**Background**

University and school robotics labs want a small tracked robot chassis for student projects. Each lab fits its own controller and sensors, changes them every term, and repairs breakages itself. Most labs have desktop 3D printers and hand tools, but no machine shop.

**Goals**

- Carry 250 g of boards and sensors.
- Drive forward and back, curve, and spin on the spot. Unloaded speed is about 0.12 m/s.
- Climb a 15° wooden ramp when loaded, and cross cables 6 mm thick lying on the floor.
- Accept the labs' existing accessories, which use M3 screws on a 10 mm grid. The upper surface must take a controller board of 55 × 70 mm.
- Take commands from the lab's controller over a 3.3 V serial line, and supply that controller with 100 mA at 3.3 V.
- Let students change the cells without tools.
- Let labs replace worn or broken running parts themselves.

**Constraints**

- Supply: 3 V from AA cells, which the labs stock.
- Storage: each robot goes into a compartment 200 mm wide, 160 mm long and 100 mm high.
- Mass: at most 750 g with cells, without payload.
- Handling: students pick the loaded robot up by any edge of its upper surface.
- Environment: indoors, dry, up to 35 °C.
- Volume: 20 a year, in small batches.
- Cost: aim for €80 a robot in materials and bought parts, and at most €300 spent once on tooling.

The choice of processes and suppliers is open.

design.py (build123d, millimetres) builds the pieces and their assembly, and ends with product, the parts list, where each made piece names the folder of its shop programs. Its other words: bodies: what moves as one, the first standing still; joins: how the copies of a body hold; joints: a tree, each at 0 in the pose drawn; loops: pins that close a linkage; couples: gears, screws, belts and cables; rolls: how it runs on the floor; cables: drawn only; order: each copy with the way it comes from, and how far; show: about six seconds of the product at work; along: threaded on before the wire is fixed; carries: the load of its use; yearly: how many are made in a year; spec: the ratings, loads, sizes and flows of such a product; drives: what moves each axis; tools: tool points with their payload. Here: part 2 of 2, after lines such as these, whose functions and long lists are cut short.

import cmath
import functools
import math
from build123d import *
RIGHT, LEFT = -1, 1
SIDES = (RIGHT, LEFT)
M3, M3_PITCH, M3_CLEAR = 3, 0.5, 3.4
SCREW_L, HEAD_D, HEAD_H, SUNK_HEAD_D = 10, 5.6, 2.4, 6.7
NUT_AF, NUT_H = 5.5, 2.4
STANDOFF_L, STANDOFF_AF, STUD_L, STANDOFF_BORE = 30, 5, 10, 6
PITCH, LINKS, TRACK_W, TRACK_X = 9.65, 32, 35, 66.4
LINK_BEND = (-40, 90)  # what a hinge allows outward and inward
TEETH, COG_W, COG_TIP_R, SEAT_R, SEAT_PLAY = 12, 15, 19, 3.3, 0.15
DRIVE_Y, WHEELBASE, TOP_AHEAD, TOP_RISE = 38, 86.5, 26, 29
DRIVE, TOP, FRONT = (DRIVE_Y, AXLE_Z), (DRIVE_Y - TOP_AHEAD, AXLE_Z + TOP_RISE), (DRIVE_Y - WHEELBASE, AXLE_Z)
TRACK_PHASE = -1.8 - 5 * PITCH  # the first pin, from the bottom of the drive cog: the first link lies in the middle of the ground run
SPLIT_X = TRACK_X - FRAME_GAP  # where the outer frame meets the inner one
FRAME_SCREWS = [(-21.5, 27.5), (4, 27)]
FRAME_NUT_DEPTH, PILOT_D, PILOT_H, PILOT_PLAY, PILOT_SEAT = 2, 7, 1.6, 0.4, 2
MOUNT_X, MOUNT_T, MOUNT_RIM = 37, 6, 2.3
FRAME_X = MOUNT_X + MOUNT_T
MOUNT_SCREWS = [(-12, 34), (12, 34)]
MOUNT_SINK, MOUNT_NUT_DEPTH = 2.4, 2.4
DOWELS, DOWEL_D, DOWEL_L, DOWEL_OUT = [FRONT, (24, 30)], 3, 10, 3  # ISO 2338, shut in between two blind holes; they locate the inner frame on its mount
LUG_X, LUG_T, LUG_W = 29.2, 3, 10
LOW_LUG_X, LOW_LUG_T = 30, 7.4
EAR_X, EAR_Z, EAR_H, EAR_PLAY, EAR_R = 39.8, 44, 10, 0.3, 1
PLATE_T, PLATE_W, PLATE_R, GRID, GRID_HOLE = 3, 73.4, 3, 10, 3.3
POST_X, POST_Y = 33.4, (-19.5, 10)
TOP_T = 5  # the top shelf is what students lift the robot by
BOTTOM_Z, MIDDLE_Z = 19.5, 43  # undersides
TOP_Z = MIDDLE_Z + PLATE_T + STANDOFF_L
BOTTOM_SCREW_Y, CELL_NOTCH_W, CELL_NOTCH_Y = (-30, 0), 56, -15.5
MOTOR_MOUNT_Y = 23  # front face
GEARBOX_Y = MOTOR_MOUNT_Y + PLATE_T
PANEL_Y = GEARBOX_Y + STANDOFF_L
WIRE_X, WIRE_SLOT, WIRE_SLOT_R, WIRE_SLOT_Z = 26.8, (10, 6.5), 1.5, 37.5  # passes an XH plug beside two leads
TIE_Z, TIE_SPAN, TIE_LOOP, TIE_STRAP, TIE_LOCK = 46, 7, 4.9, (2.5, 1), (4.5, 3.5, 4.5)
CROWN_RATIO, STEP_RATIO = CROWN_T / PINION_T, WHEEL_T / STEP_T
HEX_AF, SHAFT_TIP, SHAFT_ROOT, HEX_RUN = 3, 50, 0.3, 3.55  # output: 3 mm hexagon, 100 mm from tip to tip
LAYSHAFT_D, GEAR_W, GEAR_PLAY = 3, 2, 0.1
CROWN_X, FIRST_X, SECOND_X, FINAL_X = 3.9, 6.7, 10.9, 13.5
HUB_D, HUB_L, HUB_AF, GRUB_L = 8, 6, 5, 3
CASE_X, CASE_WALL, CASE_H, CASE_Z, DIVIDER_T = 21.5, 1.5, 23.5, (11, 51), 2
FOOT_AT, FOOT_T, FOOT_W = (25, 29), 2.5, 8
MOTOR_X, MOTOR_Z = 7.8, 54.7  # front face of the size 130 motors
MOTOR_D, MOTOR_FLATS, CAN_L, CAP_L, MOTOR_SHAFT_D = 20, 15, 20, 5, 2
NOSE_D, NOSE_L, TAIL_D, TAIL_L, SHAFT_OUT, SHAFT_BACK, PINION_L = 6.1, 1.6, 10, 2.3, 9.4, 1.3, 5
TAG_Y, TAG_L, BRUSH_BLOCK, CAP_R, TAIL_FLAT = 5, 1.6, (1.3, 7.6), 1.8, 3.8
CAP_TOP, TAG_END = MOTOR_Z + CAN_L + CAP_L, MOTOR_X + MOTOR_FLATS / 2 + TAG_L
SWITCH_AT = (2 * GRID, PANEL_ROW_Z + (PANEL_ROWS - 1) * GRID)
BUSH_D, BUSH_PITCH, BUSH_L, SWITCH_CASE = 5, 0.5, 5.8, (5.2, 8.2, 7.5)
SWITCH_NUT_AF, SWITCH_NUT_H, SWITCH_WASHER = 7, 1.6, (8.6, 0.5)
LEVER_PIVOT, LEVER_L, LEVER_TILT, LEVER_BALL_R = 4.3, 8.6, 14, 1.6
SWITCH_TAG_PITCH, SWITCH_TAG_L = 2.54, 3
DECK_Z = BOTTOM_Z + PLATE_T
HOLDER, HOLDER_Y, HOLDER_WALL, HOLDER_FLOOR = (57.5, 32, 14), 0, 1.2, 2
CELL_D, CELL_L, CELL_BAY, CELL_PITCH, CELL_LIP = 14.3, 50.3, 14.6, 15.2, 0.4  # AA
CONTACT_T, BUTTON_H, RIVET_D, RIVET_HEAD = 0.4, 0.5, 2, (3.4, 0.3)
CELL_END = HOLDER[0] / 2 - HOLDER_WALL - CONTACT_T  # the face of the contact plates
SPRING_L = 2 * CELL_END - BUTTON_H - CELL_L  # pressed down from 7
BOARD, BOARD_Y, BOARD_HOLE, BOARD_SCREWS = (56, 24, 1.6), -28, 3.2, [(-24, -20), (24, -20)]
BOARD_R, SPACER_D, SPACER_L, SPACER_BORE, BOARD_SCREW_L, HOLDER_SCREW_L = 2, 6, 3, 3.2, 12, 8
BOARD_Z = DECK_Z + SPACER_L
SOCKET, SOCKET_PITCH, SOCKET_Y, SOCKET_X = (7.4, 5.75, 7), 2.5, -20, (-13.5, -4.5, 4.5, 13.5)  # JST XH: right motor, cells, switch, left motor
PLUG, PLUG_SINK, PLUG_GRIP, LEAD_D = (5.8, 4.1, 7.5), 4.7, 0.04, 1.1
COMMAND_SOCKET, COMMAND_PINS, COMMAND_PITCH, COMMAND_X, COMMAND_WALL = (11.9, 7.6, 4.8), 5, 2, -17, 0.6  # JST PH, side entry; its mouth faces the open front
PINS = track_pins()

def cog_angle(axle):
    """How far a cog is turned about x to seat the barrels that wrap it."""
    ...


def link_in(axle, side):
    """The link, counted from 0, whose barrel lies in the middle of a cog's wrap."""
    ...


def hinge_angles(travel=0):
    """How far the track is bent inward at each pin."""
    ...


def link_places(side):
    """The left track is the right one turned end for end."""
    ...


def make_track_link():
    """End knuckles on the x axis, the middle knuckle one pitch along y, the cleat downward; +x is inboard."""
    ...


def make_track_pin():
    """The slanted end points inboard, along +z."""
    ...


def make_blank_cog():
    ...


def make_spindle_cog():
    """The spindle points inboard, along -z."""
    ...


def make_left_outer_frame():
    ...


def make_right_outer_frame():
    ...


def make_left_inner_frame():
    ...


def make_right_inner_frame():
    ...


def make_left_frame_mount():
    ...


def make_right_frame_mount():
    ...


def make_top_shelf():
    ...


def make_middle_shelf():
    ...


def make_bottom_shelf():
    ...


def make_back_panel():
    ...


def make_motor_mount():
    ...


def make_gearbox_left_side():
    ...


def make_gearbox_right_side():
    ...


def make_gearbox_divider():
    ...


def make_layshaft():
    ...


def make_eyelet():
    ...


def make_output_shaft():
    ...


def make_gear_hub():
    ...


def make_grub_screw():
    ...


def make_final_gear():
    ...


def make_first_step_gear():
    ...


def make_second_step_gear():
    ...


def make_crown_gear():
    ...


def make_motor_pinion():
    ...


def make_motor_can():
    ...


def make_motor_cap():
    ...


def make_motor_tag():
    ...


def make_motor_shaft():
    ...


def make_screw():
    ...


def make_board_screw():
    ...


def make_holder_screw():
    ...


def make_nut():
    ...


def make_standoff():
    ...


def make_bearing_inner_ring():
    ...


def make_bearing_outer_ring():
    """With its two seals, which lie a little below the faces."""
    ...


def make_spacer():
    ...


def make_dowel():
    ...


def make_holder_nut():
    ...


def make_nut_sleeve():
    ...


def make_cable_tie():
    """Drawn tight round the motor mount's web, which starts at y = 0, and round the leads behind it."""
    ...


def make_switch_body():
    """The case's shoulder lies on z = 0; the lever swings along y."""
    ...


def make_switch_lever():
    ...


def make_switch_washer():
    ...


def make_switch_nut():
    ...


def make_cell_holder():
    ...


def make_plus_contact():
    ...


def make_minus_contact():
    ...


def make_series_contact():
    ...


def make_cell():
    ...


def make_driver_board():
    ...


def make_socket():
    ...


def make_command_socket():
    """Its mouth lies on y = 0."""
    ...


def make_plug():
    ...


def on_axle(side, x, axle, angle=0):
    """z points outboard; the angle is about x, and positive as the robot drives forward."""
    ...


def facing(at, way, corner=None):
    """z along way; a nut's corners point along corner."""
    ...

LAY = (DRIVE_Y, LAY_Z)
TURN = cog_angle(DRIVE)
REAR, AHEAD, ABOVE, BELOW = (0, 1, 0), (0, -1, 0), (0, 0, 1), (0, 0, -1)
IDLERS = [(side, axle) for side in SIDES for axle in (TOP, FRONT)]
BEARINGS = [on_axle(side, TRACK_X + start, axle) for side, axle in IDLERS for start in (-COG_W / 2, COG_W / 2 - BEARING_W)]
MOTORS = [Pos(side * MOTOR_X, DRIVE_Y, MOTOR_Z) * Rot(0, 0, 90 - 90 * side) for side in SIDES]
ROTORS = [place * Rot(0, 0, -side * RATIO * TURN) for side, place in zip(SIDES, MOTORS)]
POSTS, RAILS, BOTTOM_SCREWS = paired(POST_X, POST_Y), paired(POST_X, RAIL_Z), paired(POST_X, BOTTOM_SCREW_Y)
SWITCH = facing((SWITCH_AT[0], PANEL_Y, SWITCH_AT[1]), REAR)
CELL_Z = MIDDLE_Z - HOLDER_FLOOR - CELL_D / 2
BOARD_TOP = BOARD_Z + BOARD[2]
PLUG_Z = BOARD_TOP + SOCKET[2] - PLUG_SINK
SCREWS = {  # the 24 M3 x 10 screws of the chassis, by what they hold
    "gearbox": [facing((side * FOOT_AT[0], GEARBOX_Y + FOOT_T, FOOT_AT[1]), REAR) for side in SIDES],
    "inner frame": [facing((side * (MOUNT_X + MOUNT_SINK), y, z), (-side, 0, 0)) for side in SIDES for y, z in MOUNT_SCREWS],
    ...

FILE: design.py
NUTS = {  # with the holder's two black ones, the 28 M3 nuts
    "gearbox": [facing((side * FOOT_AT[0], MOTOR_MOUNT_Y, FOOT_AT[1]), AHEAD) for side in SIDES],
    "inner frame": [facing((side * (FRAME_X + MOUNT_NUT_DEPTH), y, z), (side, 0, 0)) for side in SIDES for y, z in MOUNT_SCREWS],
    "outer frame": [facing((side * (SPLIT_X - FRAME_NUT_DEPTH), y, z), (-side, 0, 0)) for side in SIDES for y, z in FRAME_SCREWS],
    "ear": [facing((side * EAR_X, MOTOR_MOUNT_Y - LUG_T, EAR_Z), AHEAD) for side in SIDES],
    "back panel": [facing((x, PANEL_Y + PLATE_T, z), REAR, ABOVE) for x, z in RAILS],
    "top shelf": [facing((x, y, TOP_Z + TOP_T), ABOVE, REAR) for x, y in POSTS],
    "bottom shelf": [facing((x, y, DECK_Z + LUG_T), ABOVE) for x, y in BOTTOM_SCREWS],
    "board": [facing((x, y, BOTTOM_Z), BELOW) for x, y in BOARD_SCREWS],
}

if __name__ == "__main__":
    link, pin, screw, nut, standoff = make_track_link(), make_track_pin(), make_screw(), make_nut(), make_standoff()
    spindle_cog, blank_cog, inner_ring, outer_ring = make_spindle_cog(), make_blank_cog(), make_bearing_inner_ring(), make_bearing_outer_ring()
    output_shaft, hub, grub, eyelet, final_gear = make_output_shaft(), make_gear_hub(), make_grub_screw(), make_eyelet(), make_final_gear()
    first_gear, second_gear, crown_gear, pinion = make_first_step_gear(), make_second_step_gear(), make_crown_gear(), make_motor_pinion()
    can, cap, tag, motor_shaft = make_motor_can(), make_motor_cap(), make_motor_tag(), make_motor_shaft()
    cell, socket, plug = make_cell(), make_socket(), make_plug()
    spacer, board_screw, holder_screw = make_spacer(), make_board_screw(), make_holder_screw()
    sleeve, tie, dowel, holder_nut = make_nut_sleeve(), make_cable_tie(), make_dowel(), make_holder_nut()
    assembly = Compound(children=[
        Pos(0, GEARBOX_Y, 0) * Rot(90, 0, 0) * make_motor_mount(),  # Motor mount-1
        Pos(0, PANEL_Y + PLATE_T, 0) * Rot(90, 0, 0) * make_back_panel(),  # Back panel-1
        Pos(0, 0, BOTTOM_Z) * make_bottom_shelf(),  # Bottom shelf-1
        Pos(0, 0, MIDDLE_Z) * make_middle_shelf(),  # Middle shelf-1
        Pos(0, 0, TOP_Z) * make_top_shelf(),  # Top shelf-1
        Pos(-MOUNT_X, 0, 0) * make_right_frame_mount(),  # Right frame mount-1
        Pos(MOUNT_X, 0, 0) * make_left_frame_mount(),  # Left frame mount-1
        Pos(-FRAME_X, 0, 0) * make_right_inner_frame(),  # Right inner frame-1
        Pos(FRAME_X, 0, 0) * make_left_inner_frame(),  # Left inner frame-1
        Pos(-SPLIT_X, 0, 0) * make_right_outer_frame(),  # Right outer frame-1
        Pos(SPLIT_X, 0, 0) * make_left_outer_frame(),  # Left outer frame-1
        *[on_axle(side, TRACK_X, DRIVE, TURN) * spindle_cog for side in SIDES],  # Spindle cog
        *[on_axle(side, TRACK_X, axle, cog_angle(axle)) * blank_cog for side, axle in IDLERS],  # Blank cog
        *[place * inner_ring for place in BEARINGS],  # Bearing inner ring
        *[place * outer_ring for place in BEARINGS],  # Bearing outer ring
        *[place * link for side in SIDES for place in link_places(side)],  # Track link
        *[place * Rot(0, 90, 0) * pin for side in SIDES for place in link_places(side)],  # Track pin
        Pos(0, GEARBOX_Y, 0) * make_gearbox_right_side(),  # Gearbox right side-1
        Pos(0, GEARBOX_Y, 0) * make_gearbox_left_side(),  # Gearbox left side-1
        Pos(0, GEARBOX_Y, 0) * make_gearbox_divider(),  # Gearbox divider-1
        on_axle(LEFT, 0, LAY) * make_layshaft(),  # Layshaft-1
        *[on_axle(side, CASE_X - CASE_WALL, DRIVE) * eyelet for side in SIDES],  # Eyelet
        *[on_axle(side, SHAFT_ROOT, DRIVE, TURN) * output_shaft for side in SIDES],  # Output shaft
        *[on_axle(side, FINAL_X, DRIVE, TURN) * hub for side in SIDES],  # Gear hub
        *[on_axle(side, FINAL_X + (HUB_L + GEAR_W) / 2, DRIVE, TURN) * Pos(HEX_AF / 2 + GRUB_L, 0, 0) * Rot(0, 90, 0) * grub for side in SIDES],  # Grub screw
        *[on_axle(side, FINAL_X, DRIVE, TURN) * final_gear for side in SIDES],  # Final gear
        *[on_axle(side, SECOND_X, LAY, -STEP_RATIO * TURN) * second_gear for side in SIDES],  # Second step gear
        *[on_axle(side, FIRST_X, DRIVE, STEP_RATIO ** 2 * TURN) * first_gear for side in SIDES],  # First step gear
        *[on_axle(side, CROWN_X, LAY, -STEP_RATIO ** 3 * TURN) * crown_gear for side in SIDES],  # Crown gear
        *[place * Pos(0, 0, -SHAFT_OUT) * pinion for place in ROTORS],  # Motor pinion
        *[place * motor_shaft for place in ROTORS],  # Motor shaft
        *[place * can for place in MOTORS],  # Motor can
        *[place * Pos(0, 0, CAN_L) * cap for place in MOTORS],  # Motor cap
        *[place * Pos(MOTOR_FLATS / 2, way * TAG_Y, CAN_L + CAP_L / 2) * tag for place in MOTORS for way in (-1, 1)],  # Motor tag
        *[facing((x, y, MIDDLE_Z + PLATE_T), ABOVE, REAR) * standoff for x, y in POSTS],  # Standoff
        *[facing((x, GEARBOX_Y, z), REAR, ABOVE) * standoff for x, z in RAILS],  # Standoff
        *[place * screw for places in SCREWS.values() for place in places],  # Screw
        *[place * nut for places in NUTS.values() for place in places],  # Nut
        *[place * Pos(0, 0, NUT_H) * sleeve for place in NUTS["outer frame"]],  # Nut sleeve
        *[on_axle(side, FRAME_X - DOWEL_OUT, spot) * dowel for side in SIDES for spot in DOWELS],  # Dowel
        *[Pos(side * WIRE_X, MOTOR_MOUNT_Y, TIE_Z) * tie for side in SIDES],  # Cable tie
        SWITCH * make_switch_body(),  # Switch body-1
        SWITCH * Pos(0, 0, LEVER_PIVOT) * Rot(-LEVER_TILT, 0, 0) * make_switch_lever(),  # Switch lever-1
        SWITCH * Pos(0, 0, PLATE_T) * make_switch_washer(),  # Switch washer-1
        SWITCH * Pos(0, 0, PLATE_T + SWITCH_WASHER[1]) * make_switch_nut(),  # Switch nut-1
        facing((0, HOLDER_Y, MIDDLE_Z), BELOW) * make_cell_holder(),  # Cell holder-1
        facing((-CELL_END, HOLDER_Y + CELL_PITCH / 2, CELL_Z), (1, 0, 0)) * make_plus_contact(),  # Plus contact-1
        facing((-CELL_END, HOLDER_Y - CELL_PITCH / 2, CELL_Z), (1, 0, 0)) * make_minus_contact(),  # Minus contact-1
        facing((CELL_END, HOLDER_Y, CELL_Z), (-1, 0, 0)) * make_series_contact(),  # Series contact-1
        *[facing((way * (SPRING_L - CELL_END), HOLDER_Y - way * CELL_PITCH / 2, CELL_Z), (way, 0, 0)) * cell for way in (-1, 1)],  # Cell
        *[facing((side * GRID, HOLDER_Y, MIDDLE_Z - HOLDER_FLOOR), BELOW) * holder_screw for side in SIDES],  # Holder screw
        *[Pos(side * GRID, HOLDER_Y, MIDDLE_Z + PLATE_T) * holder_nut for side in SIDES],  # Holder nut
        Pos(0, BOARD_Y, BOARD_Z) * make_driver_board(),  # Driver board-1
        *[Pos(x, y, DECK_Z) * spacer for x, y in BOARD_SCREWS],  # Spacer
        *[Pos(x, y, BOARD_TOP) * board_screw for x, y in BOARD_SCREWS],  # Board screw
        *[Pos(x, SOCKET_Y, BOARD_TOP) * socket for x in SOCKET_X],  # Socket
        Pos(COMMAND_X, BOARD_Y - BOARD[1] / 2, BOARD_TOP) * make_command_socket(),  # Command socket-1
        *[Pos(x, SOCKET_Y, PLUG_Z) * plug for x in SOCKET_X],  # Plug
    ])


# ---------------------------------------------------------------- product

def copies(piece, first, last):
    return [f"{piece}-{k}" for k in range(first, last + 1)]


def used(piece, places, job, side=None):
    """The copies of a screw or nut that do one job, on both sides or on one."""
    jobs = [(name, place) for name, group in places.items() for place in group]
    return [f"{piece}-{k}" for k, (name, place) in enumerate(jobs, 1) if name == job and (side is None or place.position.X * side > 0)]


def put(names, way, travel=25):
    return {"put": [names] if isinstance(names, str) else names, "from": list(way), "travel": travel}


def made(name, material, finish):
    return {name: {"folder": name.lower().replace(" ", "_"), "material": material, "finish": finish}}


def unit(bought, parts):
    return {name: {"bought": bought, "material": material, "finish": finish, "grams": grams} for name, (material, finish, grams) in parts.items()}


def thread(male, d, pitch, start, end):
    return {"male": male, "d": d, "pitch": pitch, "from": list(start), "to": list(end)}


PINK, BLACK, GLOSS, GREY = "#f2798f plastic", "#1f2022 plastic", "#0c0c0e plastic", "#55575a plastic"
HANDS = {RIGHT: "right", LEFT: "left"}
GEARBOX = unit("twin-motor gearbox 203:1 with two size 130 motors, 3 V, 12300 rpm, 2.1 A stalled", {
    "Gearbox right side": ("ABS", GREY, 6), "Gearbox left side": ("ABS", GREY, 6), "Gearbox divider": ("ABS", GREY, 2.5),
    "Layshaft": ("steel", "steel", 2.4), "Eyelet": ("brass", "brass", 0.2), "Output shaft": ("steel", "steel", 3), "Gear hub": ("brass", "brass", 1.4),
    "Grub screw": ("steel", "blackened steel", 0.1), "Final gear": ("acetal", "#e8c930 plastic", 0.9), "Second step gear": ("acetal", "#3d6fc4 plastic", 1.1),
    "First step gear": ("acetal", "#3d6fc4 plastic", 1.1), "Crown gear": ("acetal", "#e8c930 plastic", 0.7), "Motor pinion": ("acetal", "#7a4fa0 plastic", 0.1),
    "Motor shaft": ("steel", "steel", 0.9), "Motor can": ("steel", "zinc steel", 14.5), "Motor cap": ("nylon", "#efe6c8 plastic", 1.4), "Motor tag": ("brass", "brass", 0.01)})
GEARBOX["Gear hub"]["threads"] = [thread(False, M3, M3_PITCH, (HUB_D / 2, 0, (HUB_L + GEAR_W) / 2), (HEX_AF / 2, 0, (HUB_L + GEAR_W) / 2))]
GEARBOX["Grub screw"]["threads"] = [thread(True, M3, M3_PITCH, (0, 0, 0), (0, 0, -GRUB_L))]
TOGGLE = unit("sub-miniature toggle switch M5, on-on, SPDT, 3 A 30 V DC", {"Switch body": ("brass", "nickel", 1.6), "Switch lever": ("brass", "chrome", 0.4)})
TOGGLE["Switch body"]["threads"] = [thread(True, BUSH_D, BUSH_PITCH, (0, 0, 0.5), (0, 0, BUSH_L))]
PIECES = {
    **{name: entry for plate in ("Top shelf", "Middle shelf", "Bottom shelf", "Back panel", "Motor mount") for name, entry in made(plate, "acrylic", GLOSS).items()},
    **{name: entry for hand in ("Right", "Left") for part in ("frame mount", "inner frame", "outer frame") for name, entry in made(f"{hand} {part}", "PLA", PINK).items()},
    **made("Spindle cog", "PLA", BLACK), **made("Blank cog", "PLA", BLACK), **made("Track link", "PLA", BLACK), **made("Track pin", "PLA", "white plastic"),
    **made("Driver board", "FR4", "black plastic"), **GEARBOX, **TOGGLE,
    "Switch washer": {"bought": "lock washer 5 x 8.6 x 0.5 for a toggle switch", "material": "steel", "finish": "nickel", "grams": 0.15},
    "Switch nut": {"bought": "panel nut M5 x 0.5, 7 across flats", "material": "brass", "finish": "nickel", "grams": 0.3,
                   "threads": [thread(False, BUSH_D, BUSH_PITCH, (0, 0, 0), (0, 0, SWITCH_NUT_H))]},
    "Bearing inner ring": {"bought": "BEARING 608", "grams": 3}, "Bearing outer ring": {"bought": "BEARING 608", "finish": "blackened steel", "grams": 9},
    "Screw": {"bought": f"ISO7045 M3x{SCREW_L}", "finish": "zinc steel"}, "Nut": {"bought": "ISO4032 M3", "finish": "zinc steel"},
    "Board screw": {"bought": f"ISO7045 M3x{BOARD_SCREW_L}", "finish": "zinc steel"}, "Holder screw": {"bought": f"ISO10642 M3x{HOLDER_SCREW_L}"},
    "Holder nut": {"bought": "ISO4032 M3", "finish": "blackened steel"}, "Dowel": {"bought": f"ISO2338 {DOWEL_D}x{DOWEL_L}"},
    "Standoff": {"bought": "male-female hexagon standoff M3 x 30 + 10, 5 across flats, nickel-plated brass", "material": "brass", "finish": "nickel", "grams": 5.6,
                 "threads": [thread(False, M3, M3_PITCH, (0, 0, 0), (0, 0, STANDOFF_BORE)), thread(True, M3, M3_PITCH, (0, 0, STANDOFF_L + 0.75), (0, 0, STANDOFF_L + STUD_L))]},
    "Spacer": {"bought": "nylon spacer sleeve 6 x 3.2 x 3", "material": "nylon", "finish": "black plastic", "grams": 0.1},
    "Nut sleeve": {"bought": "nylon spacer sleeve 5 x 3.2 x 10", "material": "nylon", "finish": "black plastic", "grams": 0.13},
    "Cable tie": {"bought": "cable tie 2.5 x 100, cut short", "material": "nylon", "finish": "black plastic", "grams": 0.1},
    **unit("battery holder 2 x AA, 3 V, with leads", {"Cell holder": ("PP", "black plastic", 7), "Plus contact": ("steel", "nickel", 0.3),
                                                      "Minus contact": ("spring steel", "nickel", 0.5), "Series contact": ("spring steel", "nickel", 1)}),
    "Cell": {"bought": "CELL AA"},
    "Socket": {"bought": "JST XH socket B2B-XH-A, 2 pins, 3 A", "material": "nylon", "finish": "white plastic", "grams": 0.25},
    "Command socket": {"bought": "JST PH side-entry socket S5B-PH-K, 5 pins, 2 A", "material": "nylon", "finish": "white plastic", "grams": 0.35},
    "Plug": {"bought": "JST XH plug XHP-2 with crimp contacts, 3 A", "material": "nylon", "finish": "white plastic", "grams": 0.2},
}

BODIES, JOINTS, LOOPS, COUPLES, DRIVES, JOINS = {"chassis": [], "switch lever": ["Switch lever-1"]}, [], [], [], [], []
FEED = PITCH * TEETH / 360  # mm of track for each degree of a cog
for n, side in enumerate(SIDES, 1):
    hand, first = HANDS[side], (n - 1) * LINKS + 1
    turning = {  # body and joint: its copies, and a point on its axis
        f"{hand} drive": ([f"{piece}-{n}" for piece in ("Spindle cog", "Output shaft", "Gear hub", "Grub screw", "Final gear")], (TRACK_X, *DRIVE)),
        f"{hand} top idler": ([f"Blank cog-{2 * n - 1}", *copies("Bearing outer ring", 4 * n - 3, 4 * n - 2)], (TRACK_X, *TOP)),
        f"{hand} front idler": ([f"Blank cog-{2 * n}", *copies("Bearing outer ring", 4 * n - 1, 4 * n)], (TRACK_X, *FRONT)),
        f"{hand} second gear": ([f"Second step gear-{n}"], (SECOND_X, *LAY)),
        f"{hand} first gear": ([f"First step gear-{n}"], (FIRST_X, *DRIVE)),
        f"{hand} crown gear": ([f"Crown gear-{n}"], (CROWN_X, *LAY)),
        f"{hand} rotor": ([f"Motor shaft-{n}", f"Motor pinion-{n}"], (MOTOR_X, DRIVE_Y, MOTOR_Z)),
    }
    for name, (parts, (x, y, z)) in turning.items():
        BODIES[name] = parts
        JOINTS.append({"name": name, "type": "hinge", "on": "chassis", "moves": name, "at": [side * x, y, z], "axis": [0, 0, 1] if "rotor" in name else [1, 0, 0]})
    hinges = [[side * TRACK_X, pin.real, pin.imag] for pin in PINS]
    BODIES.update({f"{hand} link {k + 1}": [f"Track link-{first + k}", f"Track pin-{first + k}"] for k in range(LINKS)})
    JOINTS.append({"name": f"{hand} track", "type": "slide", "on": "chassis", "moves": f"{hand} link 1", "at": hinges[0], "axis": list(REAR),
                   "range": [-WHEELBASE - TRACK_PHASE, -PITCH - TRACK_PHASE]})
    JOINTS += [{"name": f"{hand} pin {k + 1}", "type": "hinge", "on": f"{hand} link {k}", "moves": f"{hand} link {k + 1}", "at": hinges[k], "axis": [1, 0, 0],
                "range": [round(limit - bent, 1) for limit in LINK_BEND], "limp": True} for k, bent in enumerate(hinge_angles()) if k]
    LOOPS.append({"between": [f"{hand} link {LINKS}", f"{hand} link 1"], "at": hinges[0], "axis": [1, 0, 0]})
    COUPLES += [
        {"follows": f"{hand} second gear", "drive": f"{hand} drive", "ratio": -STEP_RATIO, "between": [f"Second step gear-{n}", f"Final gear-{n}"]},
        {"follows": f"{hand} first gear", "drive": f"{hand} second gear", "ratio": -STEP_RATIO, "between": [f"First step gear-{n}", f"Second step gear-{n}"]},
        {"follows": f"{hand} crown gear", "drive": f"{hand} first gear", "ratio": -STEP_RATIO, "between": [f"Crown gear-{n}", f"First step gear-{n}"]},
        {"follows": f"{hand} rotor", "drive": f"{hand} crown gear", "ratio": side * CROWN_RATIO, "between": [f"Motor pinion-{n}", f"Crown gear-{n}"]},
        # The spindle cog pulls the track, and the track turns the idlers; each couple names the link that now lies in that cog
        {"follows": f"{hand} track", "drive": f"{hand} drive", "ratio": FEED, "between": [f"Track link-{first + link_in(DRIVE, side)}", f"Spindle cog-{n}"]},
        *[{"follows": f"{hand} {idler} idler", "drive": f"{hand} track", "ratio": 1 / FEED, "between": [f"Blank cog-{k}", f"Track link-{first + link_in(axle, side)}"]}
          for idler, axle, k in (("top", TOP, 2 * n - 1), ("front", FRONT, 2 * n))],
    ]
    # 0.7 mN m at best efficiency and 3.5 mN m stalled, through 203:1 at 65 %; 12300 rpm gives 60 rpm and 0.12 m/s unloaded
    # All at 3 V on the motor: as the cells sag, a stalled drive gives about 0.3 N m
    DRIVES.append({"joint": f"{hand} drive", "by": [f"Motor can-{n}", f"Motor shaft-{n}"], "rated": 0.092, "peak": 0.46, "speed": 360, "brake": False})
JOINTS.append({"name": "switch", "type": "hinge", "on": "chassis", "moves": "switch lever", "at": [SWITCH_AT[0], PANEL_Y + LEVER_PIVOT, SWITCH_AT[1]],
               "axis": [1, 0, 0], "range": [0, 2 * LEVER_TILT], "holds_by": ["Switch lever-1", "Switch body-1"]})  # off as drawn, on with the lever up
JOINS += [[f"Track pin-{k}", f"Track link-{k}", "press"] for k in range(1, 2 * LINKS + 1)]
JOINS += [[f"Bearing outer ring-{k}", f"Blank cog-{(k + 1) // 2}", "press"] for k in range(1, len(BEARINGS) + 1)]  # on ribs, between ledge and shoulder
JOINS += [[nut, f"{HANDS[side].capitalize()} frame mount-1", "snap"] for side in SIDES for nut in used("Nut", NUTS, "bottom shelf", side)]
JOINS += [[cell, "Cell holder-1", "snap"] for cell in copies("Cell", 1, 2)]
JOINS += [[tie, "Motor mount-1", "tie"] for tie in copies("Cable tie", 1, 2)]
# An XH plug holds by its contacts and two small ramps, and pulls out by hand; the sockets' pins are not drawn
JOINS += [join for k in range(1, len(SOCKET_X) + 1) for join in ([f"Socket-{k}", "Driver board-1", "solder"], [f"Plug-{k}", f"Socket-{k}", "press"])]
JOINS.append(["Command socket-1", "Driver board-1", "solder"])


def side_steps(n, side):
    hand, out, inward = HANDS[side].capitalize(), (side, 0, 0), (-side, 0, 0)
    return [{"group": f"{hand} side", "steps": [
        {"put": [f"{hand} inner frame-1"]},
        put(used("Nut", NUTS, "outer frame", side), inward),
        put(copies("Nut sleeve", 2 * n - 1, 2 * n), inward),
        put(used("Nut", NUTS, "inner frame", side), out),
        put(copies("Dowel", 2 * n - 1, 2 * n), inward),
        put(f"{hand} frame mount-1", inward),
        put(used("Screw", SCREWS, "inner frame", side), inward),
        put(used("Nut", NUTS, "ear", side), inward),
        put(used("Nut", NUTS, "bottom shelf", side), inward)]},
        put(f"@{hand} side", out, 40)]


def cog_steps(n, side):
    hand, out, steps = HANDS[side].capitalize(), (side, 0, 0), []
    for k in (2 * n - 1, 2 * n):
        rings = [[f"Bearing {kind} ring-{j}" for kind in ("inner", "outer")] for j in (2 * k - 1, 2 * k)]
        steps += [{"group": f"idler {k}", "steps": [{"put": [f"Blank cog-{k}"]}, put(rings[0], (-side, 0, 0)), put(rings[1], out)]}, put(f"@idler {k}", out)]
    return [*steps, put(f"Spindle cog-{n}", out, 40), put(f"{hand} outer frame-1", out), put(used("Screw", SCREWS, "outer frame", side), out)]


def track_steps(n, side):
    steps, places, first = [], link_places(side), (n - 1) * LINKS + 1
    for k, place in enumerate(places):
        steps.append(put(f"Track link-{first + k}", [round(v, 3) for v in -place.z_axis.direction], 15))
        if k:
            steps.append(put(f"Track pin-{first + k - (side == LEFT)}", (side, 0, 0), TRACK_W + 5))
    return [*steps, put(f"Track pin-{first + (LINKS - 1) * (side == LEFT)}", (side, 0, 0), TRACK_W + 5)]


def over_lever(way, bush):
    """Along the switch's bush, then along its slanted lever."""
    return [[0, way * (bush + 0.3), 0], [0, way * 12, -way * 12 * math.tan(math.radians(LEVER_TILT))]]


COUNTS = {"Gearbox right side": 1, "Gearbox left side": 1, "Gearbox divider": 1, "Layshaft": 1, "Motor tag": 4}
ORDER = [
    {"put": ["Motor mount-1"]},
    put([name for piece in GEARBOX for name in copies(piece, 1, COUNTS.get(piece, 2))], REAR),
    put(used("Screw", SCREWS, "gearbox"), REAR, 35), put(used("Nut", NUTS, "gearbox"), AHEAD),
    *[step for n, side in enumerate(SIDES, 1) for step in side_steps(n, side)],
    put(used("Screw", SCREWS, "ear"), REAR),
    put(used("Screw", SCREWS, "rail"), AHEAD), put(copies("Standoff", 5, 8), REAR),
    {"group": "panel", "steps": [
        {"put": ["Back panel-1"]}, {"put": ["Switch body-1", "Switch lever-1"], "path": over_lever(-1, BUSH_L)},
        {"put": ["Switch washer-1"], "path": over_lever(1, BUSH_L - PLATE_T)}, {"put": ["Switch nut-1"], "path": over_lever(1, BUSH_L - PLATE_T)}]},
    put("@panel", REAR), put(used("Nut", NUTS, "back panel"), REAR),
    {"put": copies("Cable tie", 1, 2), "in_place": "tied"},  # once the three finished leads, plugs first, are through the motor mount's slots
    {"group": "cell shelf", "steps": [
        {"put": ["Middle shelf-1"]}, put(["Cell holder-1", "Plus contact-1", "Minus contact-1", "Series contact-1"], BELOW),
        put(copies("Holder screw", 1, 2), BELOW), put(copies("Holder nut", 1, 2), ABOVE)]},
    put("@cell shelf", AHEAD, 90), put(used("Screw", SCREWS, "post"), BELOW, 35), put(copies("Standoff", 1, 4), ABOVE),
    *[step for n, side in enumerate(SIDES, 1) for step in cog_steps(n, side)],
    put("Top shelf-1", ABOVE), put(used("Nut", NUTS, "top shelf"), ABOVE),
    *[step for n, side in enumerate(SIDES, 1) for step in track_steps(n, side)],
    {"group": "deck", "steps": [
        {"put": ["Bottom shelf-1"]}, put(copies("Spacer", 1, 2), ABOVE),
        {"group": "board", "steps": [{"put": ["Driver board-1"]}, put([*copies("Socket", 1, 4), "Command socket-1"], ABOVE)]}, put("@board", ABOVE),
        put(copies("Board screw", 1, 2), ABOVE), put(used("Nut", NUTS, "board"), BELOW),
        put(copies("Plug", 1, 4), ABOVE)]},  # on their leads, while the deck is held 35 short of its place
    put("@deck", BELOW, 40), put(used("Screw", SCREWS, "bottom shelf"), BELOW),
    put("Cell-1", BELOW, 45), put("Cell-2", BELOW, 45),  # last in and first out, with no tool
]


def lead(colour, *way):
    return {"d": LEAD_D, "finish": f"{colour} plastic", "through": [["chassis", list(at), list(heading)] for at, heading in way]}


def to_plug(x, z, socket, pole):
    """Out of the lane beside the holder, and in a loop over the board that lets the bottom shelf come 35 mm down."""
    side, plug_x, plug_top = math.copysign(1, x), SOCKET_X[socket] + pole * SOCKET_PITCH / 2, PLUG_Z + PLUG[2]
    front = SOCKET_Y - 9 - abs(x - plug_x) / 4
    return (((x, CELL_NOTCH_Y, z), AHEAD), (((x + plug_x) / 2, front, z + 1.5), (-side, 0, 0)),
            ((plug_x, SOCKET_Y - 4, plug_top + 4), REAR), ((plug_x, SOCKET_Y, plug_top), BELOW))


def to_board(side, lane, socket, pole):
    """In one of four lanes under the cable tie, through the slot and forward along the holder's end, between the lugs and the ledge."""
    step, back, z = (lane - 1.5) * (LEAD_D + 0.1), GEARBOX_Y + LEAD_D / 2, WIRE_SLOT_Z - 1.3
    x, lane_x = side * (WIRE_X + step), side * (LOW_LUG_X + 2 + step)
    return (((x, back + 2.5, TIE_Z + 8), (0, -0.7, -1)), ((x, back, TIE_Z + 2), BELOW), ((x, back, TIE_Z - 2), BELOW), ((x, back + 1.6, z + 3.7), BELOW),
            ((x, GEARBOX_Y - 1.5, z), AHEAD), (((x + lane_x) / 2, MOTOR_MOUNT_Y - 3.5, z), (side, -1, 0)), ((lane_x, HOLDER_Y + HOLDER[1] / 2 - 2, z), AHEAD),
            *to_plug(lane_x, z, socket, pole))


def motor_lead(side, way):
    """From a motor tag down through the window and in a slack loop round the shelf's rear corner."""
    d = 0.7 * way
    loop = [((TAG_END, DRIVE_Y + way * TAG_Y, CAP_TOP - CAP_L / 2), (1, 0, -0.3)), ((21 + d, 41 + 4 * way, 72), (0.4, 0.5, -1)),
            ((28, 50 + 2 * d, 68.5 + d), (1, 0.7, 0)), ((36.5, 57 + d, 72.5 + d), (0.3, 1, 0.5)), ((32, 62.5 + d, 73.5 + d), (-1, 0, -0.2)),
            ((26.5 + d, 55, 68), (-0.2, -1, -0.6))]
    return lead("#c98f78" if side == RIGHT else "#5fae7a", *[((side * x, y, z), (side * u, v, w)) for (x, y, z), (u, v, w) in loop],
                *to_board(side, 1 if way > 0 else 0, 0 if side == RIGHT else 3, -way * side))


def switch_lead(k):
    """From the switch's middle and lower tags."""
    tip, z = PANEL_Y - SWITCH_CASE[2] - SWITCH_TAG_L, SWITCH_AT[1] - k * SWITCH_TAG_PITCH
    return lead("red", ((SWITCH_AT[0], tip, z), (0.3, -1, 0)), ((24.5 - k, 37, z + 1), (0.3, -1, 0)), *to_board(LEFT, 3 - k, 2, 2 * k - 1))


def cell_lead(way):
    """From a rivet into the right lane, under the motor's leads; the rear one passes below the front one."""
    y, x, z = HOLDER_Y + way * CELL_PITCH / 2, -LOW_LUG_X - 3, CELL_Z - (way + 1) * 0.8
    return lead("red" if way > 0 else "black", ((-HOLDER[0] / 2 - RIVET_HEAD[1], y, CELL_Z), (-1, 0, 0)), ((x, y - 4, z), AHEAD), *to_plug(x, z, 1, way))


def show_run(start, end, seconds, steps=6):
    frames, count = [], round(steps * abs(end - start))
    for k in range(1, count + 1):
        travel = round(start + (end - start) * k / count, 6) * PITCH
        move = {"roll": travel}
        for hand in HANDS.values():
            move[f"{hand} drive"] = travel / FEED
            move.update({f"{hand} pin {j + 1}": now - drawn for j, (now, drawn) in enumerate(zip(hinge_angles(travel), hinge_angles())) if j})
        frames.append({"move": {name: round(value, 3) for name, value in move.items()}, "seconds": seconds / count, "steady": True})
    return frames

product = {
    "name": "MR-6 mini prototyping tank robot",
    "yearly": 20,
    "pieces": PIECES,
    "bodies": BODIES,
    "joins": JOINS,
    "joints": JOINTS,
    "loops": LOOPS,
    "couples": COUPLES,
    "drives": DRIVES,
    "rolls": {"along": list(AHEAD), "wheels": []},
    "tools": [{"on": "Top shelf-1", "at": [0, sum(POST_Y) / 2, TOP_Z + TOP_T], "payload_kg": 0.25}],
    "carries": [{"on": ["Top shelf-1"], "newtons": 2.5}],
    # Two AA cells, 3 V: 1.2 A at work, 2.3 A with both motors stalled and the cells sagging
    #   cells -> J2 -> resetting fuse F1 (2 A, against shorts) -> J3 -> toggle switch, which is the stop -> J3 -> Q1 and Q2, which block reversed cells
    #   Motor rail, 1.5 to 3 V, from Q1: right motor by bridge U3 (3 A), J1 and two brown leads; left motor by U4, J4 and two green leads.
    #     A motor draws 0.55 A at its rated torque and 2.1 A stalled on a full 3 V; U1 reads a shunt under each bridge; its firmware, still to be written, must cut a stall after half a second.
    #   Logic rail, 3.3 V, from Q2 through step-up converter U2: controller U1, the bridges' logic, and 100 mA for the builder's own controller
    #   That plugs into keyed socket J5 (ground, 3.3 V, serial in and out, programming), in the open front between the two lower shelves;
    #     its lead runs up round the middle shelf's front edge. There is no brake, encoder or sensor.
    "cables": [*[motor_lead(side, way) for side in SIDES for way in (-1, 1)], switch_lead(0), switch_lead(1), cell_lead(-1), cell_lead(1)],
    "order": ORDER,
    "show": [{"move": {"switch": 2 * LEVER_TILT}, "seconds": 0.8}, *show_run(0, 4, 1.4), *show_run(4, -3.5, 2.6), *show_run(-3.5, 0, 1.2)],
    "spec": {"grams": 657, "volts": 3, "size": [169, 143, 86]},  # the mass is an estimate: 597 for the chassis, 60 for cells and board
}
